Operators on our windshield line lift laminated panes by hand from upright floor racks into an upright priming cradle, and we are losing people to back injuries.
We want a hand-guided pneumatic manipulator that carries the pane while one person steers it.

1. Load: panes up to 25 kg, 1,250 × 1,310 mm, 5 mm thick, bowed across the width to a radius of about 1.7 m. They may be gripped only on the outer, bulging face, up to 130 mm off centre. The grip must hold twice the load in every position.
2. Area: any point from 0.9 to 3.0 m from the middle of its foot, over 300° around it. Parked, it must stay within a radius of 2.3 m.
3. Height: grip points lie between 0.3 m (small rear panes) and 1.7 m above the floor.
4. Handling: turn the pane a quarter round in its own plane and lock it there. Lean it 8° either way from upright. Turn it through 300° about the vertical.
5. Effort: no more than 50 N to start a loaded pane moving. Parked, it must withstand a 50 N push at its outer end.
6. Supply: dry compressed air at 6 to 8 bar and nothing else. If the air fails, the load must not sink and the machine must not drift. The pane must stay held for two minutes, and we must be able to set it down.
7. Floor: four M16 anchors on a 450 mm bolt circle. The foot must fit in 600 × 600 mm. The roof can carry nothing.
8. Size and mass: at most 4.1 m high and 350 kg without the pane. The goods lift takes no section longer than 2.5 m.
9. Volume and cost: 60 a year, for indoor two-shift use, at a build cost of at most €12,000 each.

The designer's answer:

## What hangs on the hook

I estimate the tool and its hose at 32 kg. With a 25 kg pane that makes 57 kg, or 559 N. The worst case is a tool that jams while the lift pulls at 8 bar, which puts 1,320 N on the hook. For the handles I take a hasty 80 N sideways push at the lower end.

## An arm that folds away

| Choice | Option | Result at the brief's limits |
|---|---|---|
| Layout | Tipping jib with counterweight on a 0.5 m tail | 57 × 3.0 / 0.5 = 342 kg of weight alone; too heavy |
| | Fixed jib with trolley | Always 3 m long; parking allows 2.3 m |
| | **Two level arms, load on ropes** | Folds to 2.0 m; the arm joints need no balancing |
| Lift | Upright cylinder over the tool | 1.7 m grip + 1.45 m tool + 1.54 m cylinder = 4.7 m; too high |
| | Cylinder in the arm, two falls | 700 stroke needs 1,801 mm; the tube has 1,688 |
| | **Cylinder in the arm, four falls** | 425 stroke needs 1,251 mm |
| Grip | Four cups, 300 mm from the middle | The glass falls away 300² / (2 × 1,700) = 26 mm, so each needs a joint |
| | **One 220 mm cup** | Follows the bow and turns on one spindle |

The arms are 1,900 and 1,420 mm long. They reach 3,320 mm, and at ±160° of elbow they come in to 745 mm.

## Four falls in a square tube

The cylinder's rod side has π/4 × (100² − 25²) = 7,363 mm². At 6 bar, over four falls and less 10% for friction, it lifts 990 N against the 559 N needed. Its 425 mm stroke gives 1,700 mm of lift, so the cup travels from 180 to 1,880 mm.

Two 3 mm ropes share the load. The smallest roller has a 60 mm pitch diameter, twenty times the rope. Keepers lie 1 mm off the sheave rims, so a slack rope stays in its groove.

## Column and slew

At full reach the column carries 57 kg at 3.32 m, the 20 kg outer arm at about 2.6 m and the 103 kg inner arm at about 0.7 m: 3.1 kN·m, or 5.6 when jammed. A 170 × 5 tube (Z = 104 cm³) then sees 54 MPa. Stiffness matters more. The column leans about 0.3° under load, which lowers the tip by 17 mm.

One column would be over 3.1 m long, so it is split at 1,820 mm, and a loose ring centres the halves. The slew turns on two tapered roller bearings in a hub turned in one piece with its flange, because a weld there would draw the seats. A casting would need a pattern and the same boring; whether it would pay at 60 a year hasn't been costed.

## An elbow that must not creep

The jammed load puts 2.0 kN·m on the elbow. Over about 60 mm between load centres, that is 33 kN on each 45 mm tapered bearing.

A welded arm never leaves its elbow axis true. An error of 0.5° would drive the loaded outer arm with 8 N·m, so a shim under the housing is ground to suit each arm.

The ropes cross the elbow between two rollers on a free carrier. When folded they run off-axis and pull the elbow open. Two wave springs of 350 N each therefore keep one brake pad on the disc: 700 N × 0.35 × 88 mm = 22 N·m, against 16 from ropes and lean. At 400 N in all they would give only 12, and a loaded elbow folded beyond about 140° could creep open.

| Axis | Needed | Available |
|---|---|---|
| Slew, parked | 50 N × 3.32 m = 166 N·m | 2 × 1,750 N × 0.35 × 168 mm = 206 N·m |
| Elbow, parked | 71 N·m, plus 16 from ropes and lean | 2 × 1,750 N × 0.35 × 88 mm = 108 N·m |
| Lift | 559 N | 990 N at 6 bar |
| Swivel | By hand | Thrust ball bearing |
| Tilt | About 100 N·m, pane leaning out | 115 N·m at 6 bar |
| Cup turn | 245 N × 0.13 m = 32 N·m | 8 mm pin at 58 mm radius: 550 N, 11 MPa |

Springs set both brakes and air frees them.

## A tool that hangs on ropes

The tool hangs from an equaliser, so both ropes pull alike. Rows of holes in its head plate trim the hang point in 16.5 mm steps. When the tilt moves 15°, the tool swings back about 6°, so the pane itself leans about 9°.

The index disc locks the pane every 30°. With the pin out, a viscous damper slows the turn. A pane let go at its worst turns at 32 / 80 = 0.4 rad/s, or 23°/s.

A spring-centred lever at the foot of the side grip raises or lowers the balance pressure by up to 0.4 bar, so that the cylinder and not the hand overcomes the lift's friction.

## When the air stops

A blocking valve in the cylinder's port shuts the air in. A sensing valve vents its pilot and the brake lines, so the lift locks and the brakes set. A check valve keeps 3 litres at 6 bar, about 18 normal litres, for vacuum, lowering and release. A bleed valve on the cylinder lowers the load at an estimated 65 mm/s.

Tubes run under the inner arm, through a rotary union in the elbow shaft and down a spiral hose round the ropes. No tube twists at the elbow.

## Tube, plate and bar

| Pieces | Material | Process | What it asks of the shape |
|---|---|---|---|
| Column, arms, stem | S355 tube | Sawn, drilled, welded | Stock sections, straight or mitred cuts |
| Brackets, cheeks, flanges | S235, S355 | Laser-cut | Flat outlines; fits bored or reamed |
| Hub; spindle, axles | S355; C45 | Turned | Steps along one axis |
| Elbow shaft, tilt pin | 42CrMo4 | Turned from hardened and tempered bar | No heat treatment afterwards |
| Elbow housing, handle block | 6061-T6 | Turned; sawn | Deep threads |
| Sheaves, rollers | Acetal | Turned | Bearing held by shoulder and circlip |
| Covers, valve plate, panel | 304 | Laser-cut, some folded | One sheet each |
| Handles | S355 tube | Bent | One radius, 44 mm |

Bearings, cylinders, the vane actuator, valves, reservoir, hoses, ropes and cup are bought.

## Building it, and changing a rope

The column goes up first. The ropes are reeved round carriage and sheave cassette on the bench, and slide into the arm with them. The head, with inner arm, lift and slew hub, is lifted onto the column; brakes, air units, elbow, outer arm and tool follow. To change ropes, cassette and cylinder are drawn out of the tail. Two slots in the nose's top let a key reach the lower cylinder screws.

## Check against the brief

1. **Grip: met at friction 0.5.** At full vacuum the cup pulls 35,300 mm² × 0.085 MPa = 3,000 N. At friction 0.5 it holds 1,500 N, or 140 N·m at the tread's 93 mm mean radius. An upright pane centred on the cup has a factor of 6.1. Turned a quarter round and gripped 130 mm off, the shares add to 245/1,500 + 32/140 = 0.39, a factor of 2.5, or 2.3 at the 0.78 bar where the whistle sounds. Below friction 0.43 that last factor would fall under 2, so friction must be measured on your panes. A 190 mm cup would hold only 1,105 N or 86 N·m: 245/1,105 + 32/86 = 0.59, a factor of 1.7. The larger cup bends the 5 mm glass more, which must be tested at full vacuum.
2. **Area: met.** 0.75 to 3.32 m over 344°; parked within 2.0 m.
3. **Height: met.** 0.18 to 1.88 m.
4. **Handling.** Quarter turn and lock: met. Turn about the vertical: met, 340°. Lean: about 9°, but the loaded tool may hang 2° off plumb, which leaves 7° one way. Its hang must be trimmed to within 1°, and the lean tested; the tilt has only 15% of torque in hand.
5. **Effort: missed at the top for whoever can't reach the lever, otherwise to be tested.** The lift's 10% friction alone would ask the hand for 559 × 0.1 = 56 N. The lever's 0.4 bar gives 7,363 mm² × 0.04 MPa / 4 = 74 N at the hook, so the cylinder overcomes it. The lever is specified for 10 N at the thumb; its force has to be tested. With the cup at 1.7 m its paddle starts 1.7 + 0.39 = 2.09 m above the floor, and whoever can't reach that must push with the full 56 N. A second lever on the lower grip would cure it, but isn't in the model yet. Elbow drag alone is 15 N at the tip. **Parking: met** at friction 0.35, with 62 N at the hook; below about 0.3 the brakes would slip.
6. **Air failure.** Supply: air alone, but the brakes need 5.5 bar to free them, so the losses from 6 bar must be worked out. Drift: met, as the set brakes withstand 62 N at the hook. Sinking: not shown; the lift locks, but may leak past blocking valve and piston seal. Leakage, two-minute hold and lowering: to be tested.
7. **Floor: met.** 510 mm square, with holes on the 450 mm circle, and nothing on the roof. When jammed, with the arm over one anchor, the opposite one takes up to 5.6 / 0.45 = 12 kN, which the site must confirm.
8. **Size and mass: met.** 3.67 m high, about 310 kg, longest section 2.2 m.
9. **Cost: not costed.** Stock tube, laser-cut plate, one cup and no casting patterns serve it, but the parts list must be priced before release. **Two-shift use: not shown.** The lives of ropes, bearings and welds have yet to be calculated.

Below friction 0.26, a loaded elbow folded beyond about 140° would still creep open until its brake is set, and could carry the pane into someone. Wear slackens the springs, and 1.3 mm of it uses up their reserve, so the pad must be changed or the springs shimmed before that, and the hold tested with a worn pad.

Weak spots that stay open: the empty tool leans several degrees, because its hang is trimmed for a pane; can your operators work with that? The swivel's stop is only felt; pushed past it, the ropes wind up, so the hook needs a guide against turning. If the lever's tube tears, a loaded pane sinks as though the lever were held down, with 74 − 56 = 18 N that a hand can stop. The empty tool has only 31 N of friction, and sinks with 74 − 31 = 43 N. The lever needs a signal that never falls to zero, and a valve that locks the lift if it does.

Please don't release the model that follows before its cup, wave springs and lever are tested: if the cup or the springs fall short people could be hurt, and if the lever does the lift takes more than 50 N.

design.py (build123d, millimetres) builds the pieces and their assembly, and ends with product, the parts list, where each made piece names the folder of its shop programs. Its other words: bodies: what moves as one, the first standing still; joins: how the copies of a body hold; joints: a tree, each at 0 in the pose drawn; stops: copies that meet at the end of a range; couples: gears, screws, belts and cables; springs: their two ends; cables: drawn only; order: each copy with the way it comes from, and how far; show: about six seconds of the product at work; stands: false if it is held, hung or bolted down; mounted: what a wall, door or bench holds; carries: the load of its use; yearly: how many are made in a year; spec: the ratings, loads, sizes and flows of such a product; drives: what moves each axis; tools: tool points with their payload; harnesses: wires and cables with their ends, holds and runs, cut to length. Part 1 of 5:

FILE: design.py
"""Column-mounted pneumatic twin-rope manipulator with a vacuum tool for windshields."""

import math
from functools import cache

from build123d import *


# ---- Standards
CLEAR = {3: 3.4, 4: 4.5, 5: 5.5, 6: 6.6, 8: 9, 10: 11, 12: 13.5, 16: 17.5}  # ISO 273 clearance holes
HEX_AF = {6: 10, 8: 13, 10: 16, 12: 18, 16: 24, 20: 30}
SUNK_HEAD = 2.24  # ISO 10642 head, in diameters
G18, G14, G12 = 9.7, 13.2, 21  # ISO 228 pipe threads
PITCH = {3: 0.5, 4: 0.7, 5: 0.8, 6: 1, 8: 1.25, 10: 1.5, 12: 1.75, 17: 1, 20: 1.5, 25: 1.5, 45: 1.5, 70: 2, G18: 0.907, G14: 1.337, G12: 1.814}
LEAD_IN = 0.5
DRILL_POINT = 0.18  # a 140 degree point, in diameters
# The load turns with each shaft, so outer rings are pressed, and inner rings slide on for their nut to set.
SEAT_FIT, JOURNAL_FIT, PIN_FIT = -0.03, -0.02, -0.02  # N7 bearing seats, g6 journals, holes for driven pins

INNER_REACH, OUTER_REACH = 1900, 1420
SLEW_POSE, ELBOW_POSE, SWIVEL_POSE = 162, -108, -94
ELBOW_LIMIT, SWIVEL_LIMIT, TILT_LIMIT = 160, 170, 15
STROKE, FALLS = 425, 4
LIFT = STROKE * FALLS

# ---- Base and column
BASE_W, BASE_T, BASE_R, BASE_Z = 510, 20, 30, 70
BASE_TOP = BASE_Z + BASE_T
ANCHOR_PITCH, ANCHOR_HOLE_D = 450, 18  # levelling screws in the corners, the floor's M16 anchors between them
DRAIN_D = 40
COLUMN_D = 170
COLUMN_WALL = 5
GUSSET_T, GUSSET_H, GUSSET_KNEE, GUSSET_R = 10, 248, 125, 35
GUSSET_TOE, GUSSET_TOE_H, GUSSET_HEEL, GUSSET_GAP_H = 243, 27, 165, 145
SPLICE_Z, HEAD_Z = 1820, 3215
FLANGE_D, FLANGE_T, FLANGE_PCD, FLANGE_HOLES = 250, 20, 215, 8
FLANGE_BORE, REGISTER_D, REGISTER_DEPTH = 140, 160.3, 6
FLANGE_INSIDE = [(FLANGE_BORE, FLANGE_T - REGISTER_DEPTH), (REGISTER_D, REGISTER_DEPTH)]
SPLICE_L = 2 * REGISTER_DEPTH - 0.4
SPLICE_OUTSIDE, SPLICE_INSIDE = [(REGISTER_D - 0.3, SPLICE_L)], [(FLANGE_BORE, SPLICE_L)]
LOWER_TUBE_L = SPLICE_Z - FLANGE_T - BASE_TOP
UPPER_TUBE_Z = SPLICE_Z + FLANGE_T
UPPER_TUBE_L = HEAD_Z - FLANGE_T - UPPER_TUBE_Z
INLET_Z, INLET_D = 3066, 16
SHUT_OFF_Z, REDUCER_Z, SHUT_OFF_PITCH, SHUT_OFF_GRIP = 700, 2450, 40, 19

# ---- Slew head
HUB_D, HUB_Z, HUB_L = 160, 3210, 160
HUB_TOP = HUB_Z + HUB_L
HUB_SEAM = (134, 1.5, 158)  # groove: start, width, root diameter
SLEW_BEARING, SLEW_SEAL = (70, 110, 25), (80, 110, 10)  # 32014 and its lip seal
HUB_SEAT_DEPTH = 40
HUB_OUTSIDE = [(HUB_D, HEAD_Z - HUB_Z), (FLANGE_D, FLANGE_T), (HUB_D, HUB_TOP - HEAD_Z - FLANGE_T)]  # turned pieces are lists of steps: diameter, length
HUB_SEAT = (SLEW_BEARING[1] + SEAT_FIT, HUB_SEAT_DEPTH)
HUB_INSIDE = [HUB_SEAT, (100, HUB_L - 2 * HUB_SEAT_DEPTH), HUB_SEAT]
SLEW_BEARING_Z = (HUB_Z + HUB_SEAT_DEPTH - SLEW_BEARING[2], HUB_TOP - HUB_SEAT_DEPTH)
HUB_PCD, HUB_SCREWS = 136, 6
SPINDLE_Z, SPINDLE_FLANGE_T, SPINDLE_PCD, SPINDLE_SCREWS, PILOT_D, AIR_BORE = 3195, 16, 116, 8, 60, 11.5
SPINDLE_THREAD_L, SPINDLE_PORTS = 20, (18, 14)
SPINDLE = [(SLEW_BEARING[0], SPINDLE_THREAD_L), (SLEW_BEARING[0] + JOURNAL_FIT, HUB_L - SPINDLE_THREAD_L), (SLEW_SEAL[0], 57), (150, SPINDLE_FLANGE_T), (PILOT_D - 0.1, 5)]
SPINDLE_RELIEF = (17, 5, 67)
SLEEVE_OUTSIDE, SLEEVE_INSIDE = [(SLEW_SEAL[0], 15)], [(SLEW_BEARING[0] + 0.1, 15)]
CARRIER_W, CARRIER_T, CARRIER_R, CARRIER_BORE = 205, 12, 22, 84
DISC_D, DISC_BORE, DISC_T, DISC_BOLT_PITCH, DISC_LUG_W = 364, 256, 6, 160, 36
DISC_Z = HUB_TOP + CARRIER_T
COLLAR_D, COLLAR_T, COLLAR_Z, COLLAR_ANGLE = 184, 12, (3272, 3300), 125
COLLAR_ARM, COLLAR_ARM_W, COLLAR_LUG, COLLAR_LUG_W, COLLAR_SLIT, COLLAR_SCREW_R = 216, 24, 108, 28, 4, 100
COLLAR_WEB = [(50, 75), (165, COLLAR_ARM_W / 2)]

# ---- Inner arm: x from the slew axis toward the elbow, y toward the reservoir, z from the floor
ARM_W, ARM_Z, ARM_TAIL, ARM_END, ARM_MITRE, ARM_R = 150, 3555, -142, 1546, 43, 8
ARM_WALL = 4
ARM_BOTTOM = ARM_Z - ARM_W / 2
ARM_FLOOR = ARM_BOTTOM + ARM_WALL
SADDLE_X, SADDLE_Z, SADDLE_T, SADDLE_W, SADDLE_CHEEK_T, SADDLE_CHEEK_H = (-92, 76), 3428, 20, 174, 10, 110
SADDLE_TOP = SADDLE_Z + SADDLE_T
SADDLE_VENT_D, SADDLE_VENTS = 6, [(-38, 9), (23, 9)]
ARM_VENT_D, ARM_VENTS = 7, [(-150, 3520), (276, 3613), (974, 3613)]
TAIL_WINDOWS = [(-166, 19), (-120, 19)]
FINGER_R, FINGER_T, FINGER_W, FINGER_L = 200, 10, 30, 156
FINGER_ROOT_W, FINGER_TAPER_L = 60, 110
STOP_GAP = math.degrees(math.atan(FINGER_W / 2 / FINGER_R) + math.asin(COLLAR_ARM_W / 2 / math.hypot(FINGER_R, FINGER_W / 2)))
SLEW_RANGE = [round(COLLAR_ANGLE - SLEW_POSE + side * (180 - STOP_GAP), 1) for side in (-1, 1)]
TANK_D, TANK_L, TANK_AT, TANK_BOSS, TANK_DRAIN = 122, 272, (43, 162, 3573), 154, -68
TANK_BADGE, TANK_BADGE_X, TANK_BADGE_ANGLE, TANK_SEAM_ANGLE = (62, 34), -13, 22, -58  # the oval's half axes; angles above the level
STRAP_W, STRAP_L, STRAP_T = 35, 122, 6
END_PLATE_W, END_PLATE_H, END_PLATE_T = 164, 212, 10
CONDUIT_Y, CONDUIT_Z, CONDUIT_D, CONDUIT_HOLE, CONDUIT_CLIP_X = -10, 3462, 16, (64, 32), (545, 1022, 1500)
CONDUIT_GRIP = 13.5  # over the sleeve of the arm's four tubes
NOSE_X, NOSE_Z, NOSE_W, NOSE_FLOOR_T, NOSE_T, NOSE_H = ARM_END + END_PLATE_T, 3423, 156, 15, 6, 108
NOSE_DECK = NOSE_Z + NOSE_FLOOR_T
NOSE_KNEE, NOSE_END, NOSE_END_H, NOSE_TIP = 1768, 1935, 42, 1984
NOSE_WINDOW_D, NOSE_WINDOW_L, NOSE_WINDOW_TIP = 84, 115, 36
NOSE_REGISTER, NOSE_BEVEL, KEY_SLOT, KEY_SLOT_X = (140.2, 3), 2.5, (56, 40), 1592
SHIM_Z = NOSE_DECK - NOSE_REGISTER[1]
BUFFER_D, BUFFER_L, BUFFER_X, BUFFER_Z = 25, 30, 1514, 3586
BUFFER_STUD, WELD_NUT = (8, 12), (8, 14, 6.5)  # nuts: thread, across flats, height
VALVE_PLATE_X, VALVE_PLATE_L, VALVE_PLATE_W, VALVE_PLATE_T, VALVE_PLATE_PITCH = 335, 330, 140, 6, (310, 116)
VALVE_Z = ARM_BOTTOM - VALVE_PLATE_T
VALVES = {  # place on the plate, and the offset of its two screws
    "filter": ((230, 45), (30, -18)),
    "amplifier": ((315, 5), (20, 46)),
    "guard": ((407, -28), (30, 17)),
    "brake": ((412, 45), (24, -12)),
    "manifold": ((462, 22), (0, 28)),
}
UNIT_GRIP = 19.5  # under the heads of the valves' screws
TRANSFER_TUBE, TRANSFER_AT = (12, 8, 20), (437, 44, VALVE_Z - 16)  # outside, bore, length

# ---- Lift
CYLINDER_W, CYLINDER_L, CYLINDER_PITCH, ROD_D, ROD_OUT, ROD_THREAD = 110, 138 + STROKE, 89, 25, 51, 40  # ISO 15552, bore 100
PISTON_L, PISTON_HOME = 40, 49
CYLINDER_PORT_INSET, PORT_WINDOW_D = 22, 36
CYLINDER_SPIGOT = (55, 4)  # ISO 15552
COUPLER_D, COUPLER_L, ROD_NUT_ROOM, ROD_TAP = 45, 80, 12, 34
CYLINDER_PORT_X = ARM_END - CYLINDER_L + CYLINDER_PORT_INSET
ROD_X = ARM_END - CYLINDER_L - ROD_OUT - STROKE / 2
CARRIAGE_L, CARRIAGE_W, CARRIAGE_H, CARRIAGE_EYE = 82, 30, 40, 60
COUPLER_X = ROD_X - ROD_NUT_ROOM
CARRIAGE_X = COUPLER_X - COUPLER_L - ROD_NUT_ROOM - CARRIAGE_EYE
SLIDER_L, SLIDER_H, SLIDER_BORE = 70, ARM_W - 2 * ARM_WALL - 3, 20.2
ROPE_D, TWIN, GROOVE_FLARE = 3, (-4, 4), 15
SHEAVE_PITCH_D, SHEAVE_D, SHEAVE_W, SHEAVE_Y = 90, 96, 22, 27
SHEAVE_BEARING = (20, 47, 14)  # 6204
SHEAVE_INSIDE, SHEAVE_CLIP = [(42, 4), (46.92, 18)], (18, 1.85, 49.5)  # DIN 472 groove
AXLE_D, AXLE_L, AXLE_WASHER = 19.98, 100, (28, 10.5, 4)
AXLE_HOLE, AXLE_TAP, TIP_AXLE_TAP = 20.02, (10, 22), (6, 14)  # taps: size, depth
SPACER_D, SPACER_BORE, SPACER_L = 26, 20.2, {"short": 5, "middle": 32, "long": 59}
SLIDER_GAP = 2 * (SHEAVE_Y + SPACER_L["short"]) + SHEAVE_BEARING[2]
SHEAVE_KEEPER_R = 53
REAR_SHEAVE, RETURN_SHEAVE = (-140, 3598), (-55, 3541)  # x, z
# Under the return sheave the cassette's foot keeps the ropes in
CASSETTE_KEEPERS = [(x, z + side * SHEAVE_KEEPER_R) for (x, z), side in ((REAR_SHEAVE, -1), (REAR_SHEAVE, 1), (RETURN_SHEAVE, 1))]
CASSETTE_X, CASSETTE_W, CASSETTE_T, CASSETTE_FOOT_T, CASSETTE_GAP = (-190, 120), 132, 10, 8, 79
CASSETTE_SCREWS = [(x, y) for x in (-175, -110) for y in (-58, 58)]
CASSETTE_TOP = ARM_FLOOR + CASSETTE_FOOT_T
ROPE_ANCHOR_X, ROPE_ANCHOR_W, ROPE_ANCHOR_H, ROPE_ANCHOR_PITCH = 100, 36, 28, 16
COVER_T, COVER_BEND_R = 1.5, 1.5
COVER_AT, COVER_SLOPE, COVER_FACE, COVER_TOP, COVER_BACK = (-186, 3626), 60, 80, 66, 100
COVER_WING = [(72, 57), (42, 89), (-124, 50)]  # along the sloping face, and square to it

# ---- Elbow
ELBOW_BEARING, ELBOW_SEAL, ELBOW_NUT = (45, 75, 20), (55, 75, 8), (45, 62, 12)  # 32009, its lip seal and a GUK 9 nut
HOUSING_D, HOUSING_L, HOUSING_FLAT, HOUSING_PCD, HOUSING_ANGLES = 140, 94, 47, 120, (-90, -45, 0, 45, 90)
HOUSING_SCREWS = [polar(HOUSING_PCD / 2, angle) for angle in HOUSING_ANGLES]
SHIM_D, SHIM_T, SHIM_SPIGOT, SHIM_BORE = 139.8, NOSE_REGISTER[1], (81.9, 2.6), 46
ROTOR_D, ROTOR_L, ROTOR_FLANGE, ROTOR_PCD, ROTOR_TAP = 30, 50, (44, 5), 37, (3, 9)  # the elbow union's
TORQUE_SCREW = (35, 200)  # radius and angle
HOUSING_INSIDE = [(SHIM_SPIGOT[0] + 0.1, 18), (ELBOW_BEARING[1] + SEAT_FIT, ELBOW_BEARING[2]), (67, 27), (ELBOW_BEARING[1] + SEAT_FIT, 29)]
ELBOW_BEARING_Z = (3456, 3503)
SHAFT_Z, SHAFT_WINDOW_Z, SHAFT_WINDOW_D = ELBOW_BEARING_Z[0] - ELBOW_NUT[2], 3575, 22
ELBOW_SHAFT, SHAFT_RELIEF = [(ELBOW_NUT[0], 14), (ELBOW_BEARING[0] + JOURNAL_FIT, 65), (ELBOW_SEAL[0], 33), (44.98, 61)], (11.5, 3, 42.6)
ELBOW_DISC_D, ELBOW_DISC_BORE, ELBOW_DISC_PITCH, ELBOW_DISC_Z = 204, 56, (60, 54), 3535
DISC_SPACER_D, DISC_SPACER_T = 96, 15

# ---- Outer arm: x from the elbow axis toward the tip
FORE_W, FORE_Z, FORE_END, FORE_R = 60, 3586, 1304, 6
FORE_WALL = 4
FORE_BOTTOM = FORE_Z - FORE_W / 2
ELBOW_HUB_X, ELBOW_HUB_W, ELBOW_HUB_SLIT, ELBOW_HUB_R = (-62, 45), 70, 3, 10
ELBOW_CLAMP_X, ELBOW_CLAMP_Z = -44, (15, 45)
BUSH = (20, 26, 25, 32, 3)  # flanged bush: bore, outside, length, flange, its thickness
SHAFT_INSIDE = [(ROTOR_D + 0.1, ROTOR_L + 1), (24, 92), (BUSH[1], 30)]  # for the union's rotor, the air tubes and the rope guide's bush
GUIDE_Z, GUIDE_L, GUIDE_W, GUIDE_T, GUIDE_TOP_T, GUIDE_GAP, GUIDE_PITCH = 3620, 112, 40, 10, 6, 28, 64
GUIDE_R, GUIDE_SEAT_D, ROLLER_POST_BORE = 10, 16, 10.2
GUIDE_PIVOT = [(24, 3), (19.95, BUSH[2] + 0.3), (GUIDE_SEAT_D + 0.04, GUIDE_T)]
ROLLER_PITCH_D, ROLLER_D, ROLLER_W = 60, 63.5, 20
ROLLER_BEARING = (15, 35, 11)  # 6202
ROLLER_INSIDE, ROLLER_CLIP = [(31, 4.5), (34.92, 15.5)], (15.5, 1.6, 37)  # DIN 472 groove
ROLLER_POST = [(20, (GUIDE_GAP - ROLLER_BEARING[2]) / 2), (ROLLER_BEARING[0], 5)]
ROLLER_Z = GUIDE_Z + GUIDE_T + GUIDE_GAP / 2
TIP_PITCH_D, TIP_SHEAVE_D, TIP_Z, ROPE_Y = 100, 106, 3585, 48
TIP_X = OUTER_REACH - TIP_PITCH_D / 2
TIP_W, TIP_H, TIP_PLATE_T, TIP_CHEEK_T, TIP_CHEEK_R, TIP_WINDOW = 72, 100, 6, 8, 25, (3574, 26)
TIP_AXLE_L = 2 * (ROPE_Y + SHEAVE_BEARING[2] / 2 + SPACER_L["short"])
TIP_COVER = [(22, -47), (62, -47), (62, 22), (56, 22), (30, 60), (-12, 60), (-12, -58), (22, -58)]  # from the axle
FAIRLEAD_FRONT, FAIRLEAD_W, FAIRLEAD_T, FAIRLEAD_DROP, FAIRLEAD_THROAT, FAIRLEAD_R = 68, 134, 20, 58, 14, 8  # from the axle
FAIRLEAD_SCREW_Y, FAIRLEAD_TAP = (TIP_W - TIP_CHEEK_T) / 2, (4, 10)
KEEPER_D, KEEPER_R, KEEPER_ANGLE, KEEPER_TAP = 8, 58, 66, (4, 12)
RING_Z, RING_T, RING_D, RING_BORE, RING_EARS = 3515, 5, 254, 224, 85
TIP_BOTTOM = RING_Z + RING_T
COUPLING_SCREW_Z = (3530, 3544)
COIL_R, COIL_HOSE_D, COIL_SEAT = 117, 20, 10
COIL_TOP, COIL_BOTTOM = RING_Z - COIL_HOSE_D / 2, 2454
COIL_PATH = [  # turns from +x, sway toward +x, height
    (0.5, 0, COIL_TOP), (0.875, 0, COIL_TOP), (1, 0, 3503), (1.125, 4, 3497), (1.5, 28, 3466), (1.75, 26, 3430), (2, 20, 3365), (2.5, 20, 3182),
    (3, 10, 3033), (3.5, 10, 2899), (4, 10, 2797), (4.5, 10, 2697), (5, 10, 2615), (5.5, 6, 2553), (6, 4, 2500), (6.5, 0, 2464), (6.75, 0, 2455),
    (6.875, 0, COIL_BOTTOM), (7.25, 0, COIL_BOTTOM)]

# ---- Brakes: one floating caliper for both joints; origin on the pads' axis, z the way that the piston pushes, x away from the disc
BRAKE_W, BRAKE_H, BRAKE_BORE, BRAKE_PITCH, BRAKE_ROD, BRAKE_STROKE = 80, 44, 70, 62, 16, 5
PAD_BORE, PAD_D, PAD_T, FIXED_PAD_T, PAD_STUD, PAD_GAP, PAD_INSET = 25, 24.9, 16, 5, (10, 8), 1.5, 14
SLEW_BRAKE_R, ELBOW_BRAKE_R = DISC_D / 2 - PAD_INSET, ELBOW_DISC_D / 2 - PAD_INSET
CALIPER_T, CALIPER_W, CALIPER_WING, CALIPER_GAP = 20, 138, (12, 44), 4.5
BRAKE_REACH = CALIPER_T + CALIPER_GAP - PAD_GAP - PAD_T
JAW_W, JAW_X, JAW_BACK, JAW_LIP, JAW_SCREWS = 60, (-14, 41), 24, 8, [(29, -16), (29, 16)]
JAW_H = CALIPER_GAP + DISC_T + FIXED_PAD_T + JAW_LIP
POST_OUTSIDE, POST_BORE, POST_HOLE, POSTS = [(19.95, 36)], 10.5, 20, [(28, -53), (28, 53)]
POST_L, DRAG_SPRING = POST_OUTSIDE[0][1], (28, 21, 8)
SLEW_CALIPER_Z, ELBOW_CALIPER_Z = SADDLE_Z - POST_L + CALIPER_T, ELBOW_DISC_Z - CALIPER_GAP - CALIPER_T
FIXED_PAD_GAP = DISC_Z + DISC_T + CALIPER_GAP + CALIPER_T - SLEW_CALIPER_Z
FORK_WINDOW, SHELF_X, SHELF_T = BRAKE_W + 3, (12, 62), 15
SHELF_Z = ELBOW_CALIPER_Z + CALIPER_T + DRAG_SPRING[2] - POST_L - SHELF_T

# ---- Tool: origin under the foremost hang point, the operator at -y, the glass at +y
EQUALISER_Z, EQUALISER_T, EQUALISER_RISE, EQUALISER_R = 2480, 8, 20, 12
FORK_Z = EQUALISER_Z + EQUALISER_RISE
FORK_L, FORK_AF, FORK_SLOT, ROPE_SLEEVE_L = 58, 15, 8.6, 88
SWIVEL_Z, SWIVEL_D, SWIVEL_L, SWIVEL_PCD, SWIVEL_SEAM = 2380, 58, 62, 46, (19, 1.5, 56)
PUNCH_HOLE = 8  # the lock pin goes in and out through it
SWIVEL_TOP = SWIVEL_Z + SWIVEL_L
SWIVEL_BEARING, THRUST_BEARING, SWIVEL_SHIM, THRUST_Z = (17, 35, 10), (17, 35, 12), (34.9, 25, 1), 2401  # 6003, 51203 and a DIN 988 shim
STEADY_Z = THRUST_Z + THRUST_BEARING[2] + SWIVEL_SHIM[2]
SWIVEL_SEAT_D = SWIVEL_BEARING[1] + SEAT_FIT / 3
SWIVEL_INSIDE = [(36, STEADY_Z - SWIVEL_Z), (SWIVEL_SEAT_D, SWIVEL_BEARING[2]), (30, 8), (SWIVEL_SEAT_D, SWIVEL_BEARING[2])]
SWIVEL_SPINDLE_Z, SWIVEL_SPINDLE, SWIVEL_RELIEF = 2382, [(12, 19), (SWIVEL_BEARING[0] + JOURNAL_FIT / 2, 41.2), (22, 4.8), (28, 48)], (15.5, 3.5, 9.4)
CASTLE_NUT, LOCK_PIN, LOCK_PIN_Z = (12, 10, 15), (3, 1.8, 20), 2386  # DIN 935: thread, solid and whole height; ISO 8752 pin
CLEVIS_DEPTH, CLEVIS_AF, CLEVIS_SLOT = 31, 22, EQUALISER_T + 0.8
CLEVIS_HOLE, FORK_HOLE = 10.2, 6.2
STOP_PIN_Z, STOP_PIN_D, STOP_PIN_L, SWIVEL_STOP_R = 2455.5, 8, 80, 60.5
LOWER_RING_D, LOWER_RING_BORE, LOWER_RING_T, LOWER_RING_HUB, LOWER_RING_EYE, SPOKE_W = 210, 176, 6, 72, 29, 22
RING_COUPLING_ANGLE, RING_COUPLING_SCREWS = -50, [(96, -10), (96, 10)]
HEAD_PLATE_W, HEAD_PLATE_Y, HEAD_PLATE_T = 72, (-161, 65), 12
# The swivel is screwed into two rows of holes, to trim the hang; set three steps back, the loaded tool hangs within 2 degrees of plumb
HANG_STEP, HANG_HOLES, HANG_SETTING = 16.5, range(-6, 2), -3
SWIVEL_SCREWS = [(i * HANG_STEP, j * HANG_STEP) for i in (-1, 1) for j in (-1, 1)]
RIB_L, RIB_H, RIB_TIP_H, RIB_T = 135, 90, 28, 8
STEM_W, STEM_D, STEM_WALL, STEM_R, STEM_Y, STEM_Z = 60, 40, 3, 4, -135, 1910
STEM_TOP = SWIVEL_Z - HEAD_PLATE_T
BACKING_W, BACKING_T, BACKING_L = 50, 8, 240
TILT_Z, TILT_BORE, TILT_PIN_D, TILT_SQUARE, TILT_CHEEK_T, TILT_CHEEK_H, TILT_PLATE_W = 1842, 25, 24.95, 17, 10, 120, 100
TILT_PIN_X, TILT_PIN_L, TILT_SQUARE_AF, TILT_SQUARE_L, CROSS_PIN_D = -62, 102.5, TILT_SQUARE - 0.05, 20, 10
PIN_CAP_D, PIN_CAP_T, PIN_CAP_SCREWS, STEM_PLUG_Z = 44, 3, [(0, -8), (0, 8)], (1968, 2033)
TILT_BUSH_OUTSIDE, TILT_BUSH_INSIDE, TILT_SEAT_D = [(32.04, TILT_CHEEK_T), (40, 8.9)], [(TILT_BORE, TILT_CHEEK_T + 8.9)], 32
ACTUATOR_D, ACTUATOR_PCD, ACTUATOR_FLANGE_T = 155, 70, 16  # ISO 5211 F07
CHEEK_TAIL_W = 44
VANE_D, VANE_W, VANE_Z = 126, 56, 33
LOCK_VALVE_AT, LOCK_VALVE_FACE, LOCK_VALVE_SCREW, LOCK_VALVE_GRIP, LOCK_VALVE_PORT = (0, 80, 61), (50, 24), (19, 0), 15, (7, 0)
LEVER_T, LEVER_EYE, LEVER_TAB, LEVER_TAB_H, TILT_DISC_D, TILT_DISC_T, TILT_SPACER_D = 25, 50, 52, 14, 120, 8, 44
TILT_DISC_BORE, TILT_DISC_SCREWS = 25.4, [(-40, 0), (40, 0)]
LUG_L, LUG_W, LUG_T, LUG_Z, TILT_STOP_R, TILT_STOP_X = 38, 16, 20, 36, 42, -3
TILT_STOP_Z = round(LEVER_TAB_H / 2 / math.cos(math.radians(TILT_LIMIT)) + (TILT_STOP_R + 3.6) * math.tan(math.radians(TILT_LIMIT)), 1)
BAR_W, BAR_WALL, BAR_R, BAR_Y = 30, 4, 6, -75
CRANK_Y, CRANK_TOP, CRANK_KNEE, CRANK_ANGLE = -22, 1870, 1762, 36
CRANK_L = (CRANK_Y - BAR_Y) / math.sin(math.radians(CRANK_ANGLE))
BAR_TOP = CRANK_KNEE - CRANK_L * math.cos(math.radians(CRANK_ANGLE))
CUP_Z, CUP_D, CUP_PLATE_D, CUP_Y, GLASS_Y = 1030, 220, 180, 22, 60
BOSS_D, BOSS_L, BOSS_Y, BOSS_FLAT = 50, 59, -100, 19
BOSS_SPIGOT = (35.8, 6)  # the index guide is welded against its shoulder
BOSS_OUTSIDE = [(BOSS_D, BOSS_L - BOSS_SPIGOT[1]), BOSS_SPIGOT]
DRAG_BOSS_D, DRAG_BOSS_L, DRAG_THREAD_L, DRAG_SCREW_L = 30, 40, 16, 50
CUP_FLOAT, THRUST_WASHER = 0.4, (30, 17.1, 2.75)  # end float; outside, bore and thickness of a WS 81103
CUP_SPINDLE_Y, CUP_SPINDLE = -117, [(17, 14 - CUP_FLOAT), (19.95, BOSS_L + 2 * BUSH[4] + CUP_FLOAT), (30, 23), (54, 37)]
DAMPER_D, DAMPER_SEAT_D, DAMPER_T, DAMPER_HUB_D, DAMPER_AF, DAMPER_TAP = 90, 92, 20, 40, 24, (5, 8)
DAMPER_Y, DAMPER_SCREWS = BOSS_Y + BOSS_L, [polar(36, angle) for angle in (15, 135, 255)]
CUP_LIP_W, CUP_GUTTER_W, CUP_CHANNELS, CUP_VACUUM = 4, 4, 12, 0.85  # bar below the atmosphere
CUP_GROOVES, CUP_PCD, CUP_TAP, CUP_O_RING = [(12.1, 1.5, 15.4), (110, 22, 20)], 40, (6, 12), (22, 2)
CUP_SPINDLE_INSIDE, VACUUM_PORT_L = [(8.5, 69), (12, 68.5), (26.4, 1.5)], 10
INDEX_D, INDEX_T, INDEX_Y, INDEX_R, INDEX_HOLES, INDEX_PIN_D, INDEX_PCD, INDEX_STROKE = 140, 4, -19, 58, 12, 8, 44, 10
INDEX_OFFSET = INDEX_R * math.sin(math.radians(45))
INDEX_GUIDE_T, INDEX_GUIDE_EYE, INDEX_GUIDE_BORE, INDEX_GUIDE_FOOT = 25, 24, 8.2, (32, 10, 75)  # foot: radius and angles
INDEX_BRACKET_T, INDEX_BRACKET_W, INDEX_BRACKET_Z, INDEX_LEG_W, INDEX_LEG_Z, INDEX_FLANGE = 4, 58, (28, 66), 30, -35, 24
INDEX_WRAP, INDEX_SCREW_Z, INDEX_CYLINDER_PITCH = BAR_W / 2 + 0.5, (38, 56), 18
INDEX_CYLINDER_SCREWS = [(side * INDEX_CYLINDER_PITCH / 2 - INDEX_OFFSET, side * INDEX_CYLINDER_PITCH / 2 + INDEX_OFFSET) for side in (-1, 1)]
LOW_CONTROL_AT, LOW_CONTROL_W, LOW_CONTROL_H, LOW_CONTROL_SCREW, LOW_CONTROL_GRIP = (-44, -4), 28, 44, (0, 15), 21
PANEL_T = 6
PANEL_Y = STEM_Y - STEM_D / 2 - PANEL_T
PANEL_TAIL_X, PANEL_TAIL_Z, PANEL_SCREWS = (-48, 22), 1908, [(0, 1921), (0, 2134)]
BOX_W, BOX_H, BOX_D, BOX_LID, BOX_WALL, BOX_R, BOX_Z, BOX_SCREW_PITCH = 254, 200, 76, 30, 3, 14, 2240, (230, 176)
GAUGE_D, GAUGE_AT, LID_GRIP, LID_FACE_W = 44, [(-60, 8), (60, 8)], 17, 210
LOWERING_AT, LOWERING_D = (0, -72), 22
BOX_UNITS = {  # place in the box, and the offset of its two screws
    "terminal": ((0, -68), (76, 6)),
    "empty": ((-50, -25), (14, 14)),
    "loaded": ((50, -25), (14, 14)),
    "ejector": ((-90, -25), (0, 14)),
}
ON_SUB_BASE, SUB_BASE_T, WHISTLE_AT = ("empty", "loaded", "ejector"), 10, (-26, 38)  # the whistle: across the box, and from its back
RESERVE_X, RESERVE_D, RESERVE_L, RESERVE_NECK, RESERVE_NECK_D, RESERVE_SCREWS = -84, 100, 136, 48, 14, [(-20, 20), (20, 20)]
GLAND_STUD, GLAND_NUT = (25, 7), (25, 30, 3.5)
BOX_GLANDS = [(-28, 1, 36), (80, -1, 26)]  # across, top or bottom, from the back
BOX_TUBE_X, BOX_TUBE_Z = (-38, -52, -66, -80, -94), 26
SWITCH_W, SWITCH_D, SWITCH_AT, SWITCH_SCREW = 65, 48, [(-14, 2034), (-14, 1966)], (25, 25)
KNOB_STEM = 8
KNOB_BOX_W, KNOB_BOX_D, KNOB_BOX_AT, KNOB_BOX_SCREW, KNOB_PLATE_T = 88, 66, (-130, 1708), (35, 35), 6
HANDLE_D, HANDLE_WALL, HANDLE_BEND, GRIP_D, HANDLE_Z, HANDLE_PITCH = 22, 3, 44, 28, 2093, 32
HANDLES = {"upper": (166, 220), "middle": (110, 690), "side": (122, 450), "lower": (132, 334)}  # reach, drop
HANDLE_BLOCK_X, HANDLE_BLOCK_Z, HANDLE_BLOCK_D = (-20, 52), (-25, 35), 30
HANDLE_BLOCK_SCREWS, HANDLE_SLIT, HANDLE_PINCH_Z = [(x, z) for x in (-13, 19) for z in (18, 29)], 2, -17
STEM_SCREWS = [*PANEL_SCREWS, *[(x, HANDLE_Z + z) for x, z in HANDLE_BLOCK_SCREWS]]
SIDE_HANDLE_Y, SIDE_HANDLE_Z, SIDE_HANDLE_OUT, LOWER_HANDLE_Z = -42, 1850, 154, 1210
SIDE_HANDLE_X, SIDE_GRIP_Y = -STEM_W / 2 - TILT_CHEEK_T - SIDE_HANDLE_OUT, SIDE_HANDLE_Y - HANDLES["side"][0]
HANDLE_SOCKET, HANDLE_HOLE, CLIP_PITCH, CLIP_FOOT_T = HANDLE_D + 0.03, 5.5, 42, 7
CLAMP_W, CLAMP_H, CLAMP_T, CLAMP_PITCH = 58, 62, 6, (40, 44)
GLASS_TOP_W, GLASS_BOTTOM_W = 1190, 1230
GLASS_W, GLASS_H, GLASS_T, GLASS_BOW_R, GLASS_RISE, GLASS_SKEW, GLASS_LEAN = 1250, 1310, 5, 1700, 132, 7.5, 3

# ---- Air ports of the bought units, in their own coordinates: mouth, way out, tube diameter, and the ways of a multi-tube socket
TRUNK_WAYS = [(8, 0, -3.2), (4, -4.6, 2.2), (4, 0, 4.6), (4, 4.6, 2.2)]  # tube diameter and place
SIGNAL_WAYS = [(2, x, y) for x in (-1.4, 1.4) for y in (-1.4, 1.4)]
BAR_WAYS = [(8, 0, -3.2), (4, -3.6, 3.4), (6, 2.6, 3.8)]
PORTS = {
    "Shut-off valve": {"in": ((0, -49, 16), "-Y", 14), "out": ((0, 49, 16), "+Y", 14)},
    "Reducer": {"in": ((0, -42, 10), "-Y", 14), "out": ((0, 42, 10), "+Y", 10)},
    "Rotary union": {"in": ((0, 0, -74), "-Z", 10)},
    "Elbow fitting": {"tube": ((27, 0, 17), "+X", 10)},
    "Long elbow fitting": {"tube": ((27, 0, 28), "+X", 10)},
    "Filter regulator": {"out": ((-54, -20, -36), "-X", 10), "sense": ((20, -54, -36), "-Y", 4)},
    "Amplifier": {"in": ((0, 69, -12), "+Y", 10), "out": ((0, -69, -12), "-Y", 10), "pilot": ((29, 0, -72), "-Z", 4)},
    "Air failure valve": {"in": ((12, -10, -48), "-Z", 4), "out": ((20, -40, -20), "-Y", 4), "brakes": ((4, 14, -48), "-Z", 4), "sense": ((-10, 0, -48), "-Z", 4)},
    "Brake valve": {"on": ((20, 39, -16), "+Y", 10), "in": ((-26, -8, -54), "-Z", 4), "slew": ((-12, -8, -54), "-Z", 4), "elbow": ((6, -8, -54), "-Z", 4),
                    "pilot": ((-3, 12, -54), "-Z", 4)},
    "Manifold": {"tool": ((29, -32, -12), "+X", 16, *TRUNK_WAYS), "guard": ((0, -14, -48), "-Z", 4), "pilot": ((0, 0, -48), "-Z", 4),
                 "brake": ((0, 14, -48), "-Z", 4), "lower": ((0, -58, -12), "-Y", 4)},
    "Blocking valve": {"in": ((30, -6, 30), "+X", 10), "pilot": ((30, 9, 26), "+X", 4)},
    "Bleed valve": {"pilot": ((24, 0, 14), "+X", 4)},
    "Elbow union": {"in": ((-28, 0, -34), "-X", 16, *TRUNK_WAYS)},
    "Elbow union rotor": {"out": ((0, 0, ROTOR_L + 12), "+Z", 16, *TRUNK_WAYS)},
    "Brake cylinder": {"air": ((54, 0, 8), "+X", 4)},
    "Tip coupling": {"in": ((0, 0, 69), "-X", 16, *TRUNK_WAYS), "out": ((13, 28, 0), "+Y", 20)},
    "Ring coupling": {"in": ((COIL_R, 32, 6), "+Y", 20), "out": ((COIL_R, -40, 6), "-Y", 16, *TRUNK_WAYS)},
    "Valve terminal": {"feed": ((2, 37, 33), "+Y", 16, *TRUNK_WAYS), "left": ((-22, 37, 16), "+Y", 4), "right": ((22, 37, 16), "+Y", 4),
                       "lower": ((24, 37, 36), "+Y", 6, *SIGNAL_WAYS), "vacuum": ((88, 37, 25), "+Y", 8), "bar": ((80, -23, 23), "-Y", 16, *BAR_WAYS),
                       **{f"line {k}": ((x, -23, BOX_TUBE_Z - BOX_WALL), "-Y", 6, *([] if k in (3, 4) else SIGNAL_WAYS)) for k, x in enumerate(BOX_TUBE_X, 1)}},
    "Vacuum reserve": {"air": ((0, RESERVE_NECK, 16), "+Z", 8)},
    "Gauge": {"air": ((0, 0, -30), "-Z", 4)},
    "Vacuum gauge": {"air": ((0, 0, -30), "-Z", 4)},
    "Lowering button": {"air": ((0, 9, -18), "+Y", 6, *SIGNAL_WAYS)},
    "Low control": {"air": ((19, 22, 18), "+Y", 6, *SIGNAL_WAYS)},
    "Selector box": {"in": ((-44, 12, 12), "-X", 6, *SIGNAL_WAYS), "out": ((-44, -8, 12), "-X", 6, *SIGNAL_WAYS)},
    "Knob box": {"in": ((-34, 56, 14), "+Y", 6, *SIGNAL_WAYS), "out": ((-25, -56, 14), "-Y", 6, *SIGNAL_WAYS)},
    **dict.fromkeys(("Handle valve", "Palm button", "Lift lever"), {"in": ((-23, 0, 24), "+Z", 6, *SIGNAL_WAYS), "out": ((-23, 0, -24), "-Z", 6, *SIGNAL_WAYS)}),
    "Tilt lock valve": {"a": ((-7, 0, 50), "+Z", 6), "b": ((7, 0, 50), "+Z", 6)},
    "Index cylinder": {"air": ((0, 27, 25), "+Y", 4)},
    "Vacuum swivel": {"air": ((-22, 0, 12), "-X", 8)},
}

# ---- Frames
WAYS = {
    "+Z": Plane.XY, "-Z": Plane(origin=(0, 0, 0), x_dir=(1, 0, 0), z_dir=(0, 0, -1)),
    "-Y": Plane.XZ, "+Y": Plane(origin=(0, 0, 0), x_dir=(-1, 0, 0), z_dir=(0, 1, 0)),
    "+X": Plane.YZ, "-X": Plane(origin=(0, 0, 0), x_dir=(0, -1, 0), z_dir=(-1, 0, 0)),
}


def at(x=0, y=0, z=0, way="+Z", spin=0):
    """A place whose z axis points the given way."""
    return Pos(x, y, z) * WAYS[way].location * Rot(0, 0, spin)


def circle(diameter, count, start=0):
    return [polar(diameter / 2, start + 360 * k / count) for k in range(count)]


def corners(width, height=None, centre=(0, 0)):
    return [(centre[0] + i * width / 2, centre[1] + j * (height or width) / 2) for i in (-1, 1) for j in (-1, 1)]


def pair(centre, offset):
    return [(centre[0] + side * offset[0], centre[1] + side * offset[1]) for side in (-1, 1)]


SIDES = ((-1, "-Y"), (1, "+Y"))
FLOOR = Location()
ARM = Rot(0, 0, SLEW_POSE)
ELBOW = ARM * Pos(INNER_REACH, 0, 0)
FORE = ELBOW * Rot(0, 0, ELBOW_POSE)
GUIDE = ELBOW * Rot(0, 0, ELBOW_POSE / 2)
HOOK = FORE * Pos(OUTER_REACH, 0, 0)
SWIVEL = HOOK * Rot(0, 0, SWIVEL_POSE)
TOOL = SWIVEL * Pos(0, -HANG_SETTING * HANG_STEP, 0)
BOX = TOOL * at(0, PANEL_Y, BOX_Z, "-Y")
CUP = TOOL * at(0, CUP_Y, CUP_Z, "+Y")
GLASS = TOOL * Pos(0, GLASS_Y, CUP_Z) * Rot(GLASS_LEAN, 0, 0) * at(way="+Y", spin=GLASS_SKEW)
LUG_THREAD = at(0, -LUG_T / 2, TILT_STOP_X + STEM_W / 2, "+Y")
LOAD_PORT = at(z=50)
GUARD_WHISTLE = at(-20, -26, -17, "-Y")
BOX_WHISTLE = at(WHISTLE_AT[0], -23, WHISTLE_AT[1] - BOX_WALL, "-Y")
LOCK_VALVE = at(*LOCK_VALVE_AT, "+Y", 180)
COVER_PLANE = Plane((COVER_AT[0], 0, COVER_AT[1]), x_dir=Vector(1, 0, 0).rotate(Axis.Y, -COVER_SLOPE), z_dir=Vector(0, 0, -1).rotate(Axis.Y, -COVER_SLOPE))

# ---- Features, each added to the piece that is being built
UPRIGHT = (Align.CENTER, Align.CENTER, Align.MIN)


def boss(diameter, length, *places):
    with Locations(*places or [at()]):
        Cylinder(diameter / 2, length, align=UPRIGHT)


def hole(diameter, depth, *places):
    """Holes that run along the z axis of their places."""
    with Locations(*places or [at()]):
        Cylinder(diameter / 2, depth, align=UPRIGHT, mode=Mode.SUBTRACT)


def countersunk(size, top, places):
    with Locations(*[(x, y, top) for x, y in places]):
        CounterSinkHole(CLEAR[size] / 2, SUNK_HEAD * size / 2, counter_sink_angle=90)


def pad(width, height, length, radius=0, place=FLOOR, mode=Mode.ADD):
    with BuildSketch(Plane(place)) as face:
        RectangleRounded(width, height, radius) if radius else Rectangle(width, height)
    extrude(face.sketch, length, mode=mode)


def hexagon(across_flats, length, place=FLOOR, mode=Mode.ADD):
    with BuildSketch(Plane(place)) as face:
        RegularPolygon(across_flats / 2, 6, major_radius=False)
    extrude(face.sketch, length, mode=mode)


def turned(points, mode=Mode.ADD):
    with BuildSketch(Plane.XZ) as half:
        Polygon(*points, align=None)
    revolve(half.sketch, Axis.Z, mode=mode)


def contour(steps, inside=False, edge=LEAD_IN):
    """Radius and height along stepped diameters, with a chamfer on every outer edge."""
    sign, z, points = -1 if inside else 1, 0, []
    for k, (diameter, length) in enumerate(steps):
        r = diameter / 2
        proud = [not 0 <= n < len(steps) or sign * (r - steps[n][0] / 2) > edge for n in (k - 1, k + 1)]
        points += [(r - sign * edge, z), (r, z + edge)] if proud[0] else [(r, z)]
        z += length
        points += [(r, z - edge), (r - sign * edge, z)] if proud[1] else [(r, z)]
    return points


def length_of(steps):
    return sum(length for _, length in steps)


def shaft(steps):
    turned([(0, 0), *contour(steps), (0, length_of(steps))])


def bore(steps):
    turned([(0, 0), *contour(steps, inside=True), (0, length_of(steps))], Mode.SUBTRACT)


def groove(start, width, root):
    turned([(root / 2, start), (2 * root, start), (2 * root, start + width), (root / 2, start + width)], Mode.SUBTRACT)


def inner_groove(start, width, root):
    hole(root, width, at(z=start))


def box_tube(width, height, wall, radius, length, start=0, end=0):
    """Along z from 0; start and end are mitres that rise with x."""
    pad(width, height, length + 2 * width, radius, at(z=-width))
    pad(width - 2 * wall, height - 2 * wall, length + 2 * width, radius - wall, at(z=-width), Mode.SUBTRACT)
    split(bisect_by=Plane(Rot(0, -start, 0)), keep=Keep.TOP)
    split(bisect_by=Plane(Pos(0, 0, length) * Rot(0, -end, 0)), keep=Keep.BOTTOM)


def pierce(diameter, places=((0, 0),)):
    """Round holes in the sketch that is being drawn."""
    with Locations(*places):
        Circle(diameter / 2, mode=Mode.SUBTRACT)


def patch(x0, x1, y0, y1, radius=0, mode=Mode.ADD):
    """A rectangle between two corners in the sketch that is being drawn."""
    with Locations(((x0 + x1) / 2, (y0 + y1) / 2)):
        RectangleRounded(x1 - x0, y1 - y0, radius, mode=mode) if radius else Rectangle(x1 - x0, y1 - y0, mode=mode)


# ---- Base and column
def make_base_plate():
    with BuildPart() as plate:
        with BuildSketch():
            RectangleRounded(BASE_W, BASE_W, BASE_R)
            pierce(CLEAR[16], corners(ANCHOR_PITCH))
            pierce(ANCHOR_HOLE_D, circle(ANCHOR_PITCH, 4))
            pierce(DRAIN_D)
        extrude(amount=BASE_T)
    return plate.part


@cache
def make_gusset():
    root = COLUMN_D / 2
    with BuildPart() as gusset:
        with BuildSketch() as outline:
            Polygon((GUSSET_HEEL, 0), (GUSSET_TOE, 0), (GUSSET_TOE, GUSSET_TOE_H), (GUSSET_KNEE, GUSSET_H), (root, GUSSET_H), (root, GUSSET_GAP_H), align=None)
            fillet(outline.vertices().sort_by_distance((GUSSET_KNEE, GUSSET_H, 0))[0], GUSSET_R)
        extrude(amount=GUSSET_T)
    return gusset.part


def make_lower_column_tube():
    with BuildPart() as tube:
        boss(COLUMN_D, LOWER_TUBE_L)
        hole(COLUMN_D - 2 * COLUMN_WALL, LOWER_TUBE_L)
        hole(5, COLUMN_D, *[at(z=SHUT_OFF_Z - BASE_TOP + side * SHUT_OFF_PITCH / 2, way="+Y") for side in (-1, 1)])
    return tube.part


def make_upper_column_tube():
    with BuildPart() as tube:
        boss(COLUMN_D, UPPER_TUBE_L)
        hole(COLUMN_D - 2 * COLUMN_WALL, UPPER_TUBE_L)
        hole(INLET_D, COLUMN_D, at(z=INLET_Z - UPPER_TUBE_Z, way="-Y"))
        hole(5, COLUMN_D, *[at(z=REDUCER_Z - UPPER_TUBE_Z + side * SHUT_OFF_PITCH / 2, way="+Y") for side in (-1, 1)])
    return tube.part


@cache
def make_column_flange():
    with BuildPart() as flange:
        boss(FLANGE_D, FLANGE_T)
        turned([(0, 0), (FLANGE_BORE / 2, 0), *contour(FLANGE_INSIDE, inside=True)[2:], (0, FLANGE_T)], Mode.SUBTRACT)
        hole(CLEAR[12], FLANGE_T, *circle(FLANGE_PCD, FLANGE_HOLES))
    return flange.part


def make_splice_ring():
    """Centres the column halves on each other."""
    with BuildPart() as ring:
        shaft(SPLICE_OUTSIDE)
        bore(SPLICE_INSIDE)
    return ring.part


# ---- Slew head
def make_slew_hub():
    """In one piece with its flange, so that no weld draws the bearing seats."""
    with BuildPart() as hub:
        shaft(HUB_OUTSIDE)
        bore(HUB_INSIDE)
        groove(*HUB_SEAM)
        hole(8, 18, *[at(x, y, HUB_L, "-Z") for x, y in circle(HUB_PCD, HUB_SCREWS)])
        hole(CLEAR[12], HUB_L, *circle(FLANGE_PCD, FLANGE_HOLES))
    return hub.part


def make_slew_spindle():
    """M70 x 2 for the KMK 14 locknut; G1/2 below for the union, G1/4 above."""
    top = length_of(SPINDLE)
    with BuildPart() as spindle:
        shaft(SPINDLE)
        groove(*SPINDLE_RELIEF)
        hole(AIR_BORE, top)
        hole(G12, SPINDLE_PORTS[0])
        hole(G14, SPINDLE_PORTS[1], at(z=top, way="-Z"))
        hole(CLEAR[12], top, *circle(SPINDLE_PCD, SPINDLE_SCREWS, 180 / SPINDLE_SCREWS))
    return spindle.part

def make_seal_sleeve():
    with BuildPart() as sleeve:
        shaft(SLEEVE_OUTSIDE)
        bore(SLEEVE_INSIDE)
    return sleeve.part


def make_disc_carrier():
    with BuildPart() as carrier:
        with BuildSketch():
            RectangleRounded(CARRIER_W, CARRIER_W, CARRIER_R)
            pierce(CARRIER_BORE)
            pierce(CLEAR[8], corners(DISC_BOLT_PITCH))
        extrude(amount=CARRIER_T)
        countersunk(8, CARRIER_T, circle(HUB_PCD, HUB_SCREWS))
    return carrier.part


def make_slew_brake_disc():
    bolt_radius = DISC_BOLT_PITCH / math.sqrt(2)
    with BuildPart() as disc:
        with BuildSketch():
            Circle(DISC_D / 2)
            pierce(DISC_BORE)
            with PolarLocations(bolt_radius + DISC_LUG_W / 2, 4, 45):
                SlotCenterToCenter(DISC_LUG_W, DISC_LUG_W)
            pierce(CLEAR[8], corners(DISC_BOLT_PITCH))
        extrude(amount=DISC_T)
    return disc.part


@cache
def make_stop_collar():
    with BuildPart() as collar:
        with BuildSketch():
            Circle(COLLAR_D / 2)
            patch(0, COLLAR_ARM, -COLLAR_ARM_W / 2, COLLAR_ARM_W / 2, 8)
            Polygon(*[(x, -y) for x, y in COLLAR_WEB], *reversed(COLLAR_WEB), align=None)
            patch(-COLLAR_LUG_W / 2, COLLAR_LUG_W / 2, 0, COLLAR_LUG, 2)
            pierce(HUB_D + 0.1)
            patch(-COLLAR_SLIT / 2, COLLAR_SLIT / 2, 0, COLLAR_D, mode=Mode.SUBTRACT)
        extrude(amount=COLLAR_T)
        hole(CLEAR[6], COLLAR_LUG_W, at(0, COLLAR_SCREW_R, COLLAR_T / 2, "-X"))
        hole(6, COLLAR_LUG_W, at(0, COLLAR_SCREW_R, COLLAR_T / 2, "+X"))
    return collar.part


# ---- Brakes
@cache
def make_caliper_plate():
    """Floats on two posts, and guides the moving pad so that no drag reaches the piston rod."""
    with BuildPart() as plate:
        with BuildSketch():
            RectangleRounded(BRAKE_W, BRAKE_W, 8)
            patch(*CALIPER_WING, -CALIPER_W / 2, CALIPER_W / 2, 12)
            pierce(PAD_BORE)
            pierce(POST_HOLE, POSTS)
            pierce(6, corners(BRAKE_PITCH))
            pierce(8, JAW_SCREWS)
        extrude(amount=CALIPER_T)
    return plate.part


@cache
def make_brake_caliper():
    """Reaches round the disc and carries the fixed pad."""
    tip, heel = JAW_X
    with BuildPart() as jaw:
        with BuildSketch(Plane.XZ):
            patch(heel - JAW_BACK, heel, 0, JAW_H)
            patch(tip, heel, JAW_H - JAW_LIP, JAW_H)
        extrude(amount=JAW_W / 2, both=True)
        countersunk(8, JAW_H, JAW_SCREWS)
        hole(PAD_STUD[0], JAW_H)
    return jaw.part


@cache
def make_caliper_post():
    with BuildPart() as post:
        shaft(POST_OUTSIDE)
        hole(POST_BORE, POST_L)
    return post.part


# ---- Inner arm
def make_inner_arm_tube():
    """Along z from the middle of the mitre; x is up, -y the reservoir's side."""
    underside = [(CLEAR[8], CASSETTE_SCREWS), (PORT_WINDOW_D, TAIL_WINDOWS),
                 (4, corners(*VALVE_PLATE_PITCH, (VALVE_PLATE_X, 0)) + [(x, CONDUIT_Y + CONDUIT_D) for x in CONDUIT_CLIP_X])]
    with BuildPart() as tube:
        box_tube(ARM_W, ARM_W, ARM_WALL, ARM_R, ARM_END - ARM_TAIL, start=ARM_MITRE)
        for diameter, places in underside:
            hole(diameter, ARM_W, *[at(0, -y, x - ARM_TAIL, "-X") for x, y in places])
        hole(CLEAR[8], 2 * ARM_W, at(BUFFER_Z - ARM_Z, -ARM_W, BUFFER_X - ARM_TAIL, "+Y"))
        hole(PORT_WINDOW_D, ARM_W, at(0, 0, CYLINDER_PORT_X - ARM_TAIL, "+Y"))
        hole(ARM_VENT_D, ARM_W, *[at(z - ARM_Z, 0, x - ARM_TAIL, "-Y") for x, z in ARM_VENTS])
    return tube.part


def make_saddle_base():
    """Sits on the spindle; a tongue carries the stop finger, and a fork the slew brake."""
    with BuildPart() as base:
        with BuildSketch():
            patch(*SADDLE_X, -SADDLE_W / 2, SADDLE_W / 2)
            patch(-FINGER_R - FINGER_T - 2, 0, -FINGER_ROOT_W / 2 - 2, FINGER_ROOT_W / 2 + 2, 2)
            patch(-CALIPER_W / 2, CALIPER_W / 2, -SLEW_BRAKE_R - CALIPER_WING[1], 0, 12)
            patch(-FORK_WINDOW / 2, FORK_WINDOW / 2, -DISC_D, FORK_WINDOW / 2 - SLEW_BRAKE_R, 8, Mode.SUBTRACT)
            pierce(PILOT_D)
            pierce(12, circle(SPINDLE_PCD, SPINDLE_SCREWS, 180 / SPINDLE_SCREWS))
            pierce(10, [(y, -SLEW_BRAKE_R - x) for x, y in POSTS])
        extrude(amount=SADDLE_T)
    return base.part


@cache
def make_saddle_cheek():
    with BuildPart() as cheek:
        with BuildSketch() as outline:
            patch(*SADDLE_X, 0, SADDLE_CHEEK_H)
            fillet(outline.vertices().group_by(Axis.Y)[-1], 15)
            pierce(SADDLE_VENT_D, SADDLE_VENTS)
        extrude(amount=SADDLE_CHEEK_T)
    return cheek.part


def make_stop_bar():
    edge = [(FINGER_W / 2, -FINGER_L), (FINGER_W / 2, -FINGER_TAPER_L), (FINGER_ROOT_W / 2, 0)]
    with BuildPart() as finger:
        with BuildSketch():
            Polygon(*edge, *[(-x, y) for x, y in reversed(edge)], align=None)
        extrude(amount=FINGER_T)
    return finger.part


def make_tank_strap():
    with BuildPart() as strap:
        with BuildSketch() as outline:
            patch(-STRAP_W / 2, STRAP_W / 2, 0, STRAP_L)
            fillet(outline.vertices().group_by(Axis.Y)[-1], 4)
            pierce(CLEAR[8], [(0, TANK_AT[1] - ARM_W / 2 - SADDLE_CHEEK_T)])
        extrude(amount=STRAP_T)
    return strap.part


def make_end_plate():
    with BuildPart() as plate:
        with BuildSketch():
            patch(-END_PLATE_W / 2, END_PLATE_W / 2, 0, END_PLATE_H, 3)
            pierce(CLEAR[10], corners(CYLINDER_PITCH, centre=(0, ARM_Z - NOSE_Z)))
            pierce(CYLINDER_SPIGOT[0] + 0.5, [(0, ARM_Z - NOSE_Z)])
            with Locations((CONDUIT_Y, CONDUIT_Z - NOSE_Z - 3)):
                SlotOverall(*CONDUIT_HOLE, mode=Mode.SUBTRACT)
        extrude(amount=END_PLATE_T)
    return plate.part


def make_nose_floor():
    """Origin on the elbow axis. Its register centres the elbow shim."""
    rear, end, half = NOSE_X - INNER_REACH, NOSE_END - INNER_REACH, NOSE_W / 2
    with BuildPart() as floor:
        with BuildSketch():
            with BuildLine():
                Polyline((end, half), (rear, half), (rear, -half), (end, -half))
                ThreePointArc((end, -half), (NOSE_TIP - INNER_REACH, 0), (end, half))
            make_face()
            pierce(NOSE_WINDOW_D)
            with Locations((-NOSE_WINDOW_L / 2, 0)):
                SlotOverall(NOSE_WINDOW_L, NOSE_WINDOW_TIP, mode=Mode.SUBTRACT)
            pierce(CLEAR[10], HOUSING_SCREWS)
        extrude(amount=NOSE_FLOOR_T)
        hole(*NOSE_REGISTER, at(z=NOSE_FLOOR_T, way="-Z"))
    return floor.part


@cache
def make_nose_side():
    """Its foot is bevelled from both sides for a full-penetration weld, as the elbow housing leaves no room for a fillet."""
    length = NOSE_END - NOSE_X
    with BuildPart() as side:
        with BuildSketch():
            Polygon((0, 0), (length, 0), (length, NOSE_END_H), (NOSE_KNEE - NOSE_X, NOSE_H), (0, NOSE_H), align=None)
        extrude(amount=NOSE_T)
        chamfer(side.edges().filter_by(Axis.X).group_by(Axis.Y)[0], NOSE_BEVEL)
    return side.part


def make_nose_top():
    """Through its two slots a key reaches the lower cylinder screws, to draw the ram for a change of ropes."""
    with BuildPart() as top:
        pad(NOSE_KNEE - NOSE_X, NOSE_W - 2 * NOSE_T, NOSE_T)
        for x, y in pair((KEY_SLOT_X - (NOSE_X + NOSE_KNEE) / 2, 0), (0, CYLINDER_PITCH / 2)):
            pad(*KEY_SLOT, NOSE_T, 8, at(x, y), Mode.SUBTRACT)
    return top.part


def make_brake_shelf():
    """A fork round the elbow's brake cylinder, with the origin on the pads' axis."""
    with BuildPart() as shelf:
        with BuildSketch():
            patch(*SHELF_X, NOSE_T - NOSE_W / 2, NOSE_W / 2 - NOSE_T)
            RectangleRounded(FORK_WINDOW, FORK_WINDOW, 8, mode=Mode.SUBTRACT)
            pierce(10, POSTS)
        extrude(amount=SHELF_T)
    return shelf.part


def make_valve_plate():
    with BuildPart() as plate:
        with BuildSketch():
            RectangleRounded(VALVE_PLATE_L, VALVE_PLATE_W, 5)
            pierce(CLEAR[4], corners(*VALVE_PLATE_PITCH))
            pierce(5, [(x - VALVE_PLATE_X, y) for valve in VALVES.values() for x, y in pair(*valve)])
        extrude(amount=VALVE_PLATE_T)
    return plate.part


def make_rear_cover():
    """The sloping face lies on z = 0; top, back and both wings fold up from it."""
    outer = COVER_T + COVER_BEND_R
    half = COVER_FACE / 2
    top, back = Vector(half, 0) + Vector(polar(COVER_TOP, COVER_SLOPE)), Vector(-half, 0) + Vector(polar(COVER_BACK, 90 + COVER_SLOPE))
    with BuildPart() as cover:
        with BuildSketch(Plane.YZ):
            patch(-ARM_W / 2, ARM_W / 2, 0, ARM_W, outer)
            patch(COVER_T - ARM_W / 2, ARM_W / 2 - COVER_T, COVER_T, 2 * ARM_W, COVER_BEND_R, Mode.SUBTRACT)
        extrude(amount=ARM_W, both=True)
        with BuildSketch(Plane.XZ):
            Polygon((outer - half, 0), (half - outer, 0), (half - outer, outer), *COVER_WING, (outer - half, outer), align=None)
        extrude(amount=ARM_W, both=True, mode=Mode.INTERSECT)
        with BuildSketch(Plane.XZ):
            with BuildLine():
                FilletPolyline(back, (-half, 0), (half, 0), top, radius=outer)
                offset(amount=COVER_T, side=Side.LEFT)
            make_face()
        extrude(amount=ARM_W / 2 - outer, both=True)
        hole(CLEAR[5], COVER_T, *pair((0, 0), (0, (CASSETTE_GAP + CASSETTE_T) / 2)))
    return cover.part


# ---- Lift
def make_cassette_foot():
    with BuildPart() as foot:
        with BuildSketch():
            patch(*CASSETTE_X, -CASSETTE_W / 2, CASSETTE_W / 2, 6)
            pierce(8, CASSETTE_SCREWS)
        extrude(amount=CASSETTE_FOOT_T)
    return foot.part


@cache
def make_cassette_cheek():
    """Its sloping edge carries the rear cover."""
    seat = [COVER_PLANE.from_local_coords((x, 0, COVER_T)) for x in (20, 0, -20)]
    high, middle, low = [(p.X, p.Z - CASSETTE_TOP) for p in seat]
    rear, front, *keepers = [(x, z - CASSETTE_TOP) for x, z in (REAR_SHEAVE, RETURN_SHEAVE, *CASSETTE_KEEPERS)]
    ear = SHEAVE_KEEPER_R + 6
    with BuildPart() as cheek:
        with BuildSketch():
            Polygon((CASSETTE_X[0] + 8, 0), (front[0] + 50, 0), (front[0] + 16, front[1] + ear), (rear[0] + 16, rear[1] + ear), (rear[0] - 20, rear[1] + ear), high, low, align=None)
            pierce(AXLE_HOLE, [rear, front])
            pierce(CLEAR[4], keepers)
        extrude(amount=CASSETTE_T)
        hole(5, 12, Pos(*middle, CASSETTE_T / 2) * Rot(0, 0, COVER_SLOPE - 90) * at(way="+X"))
    return cheek.part
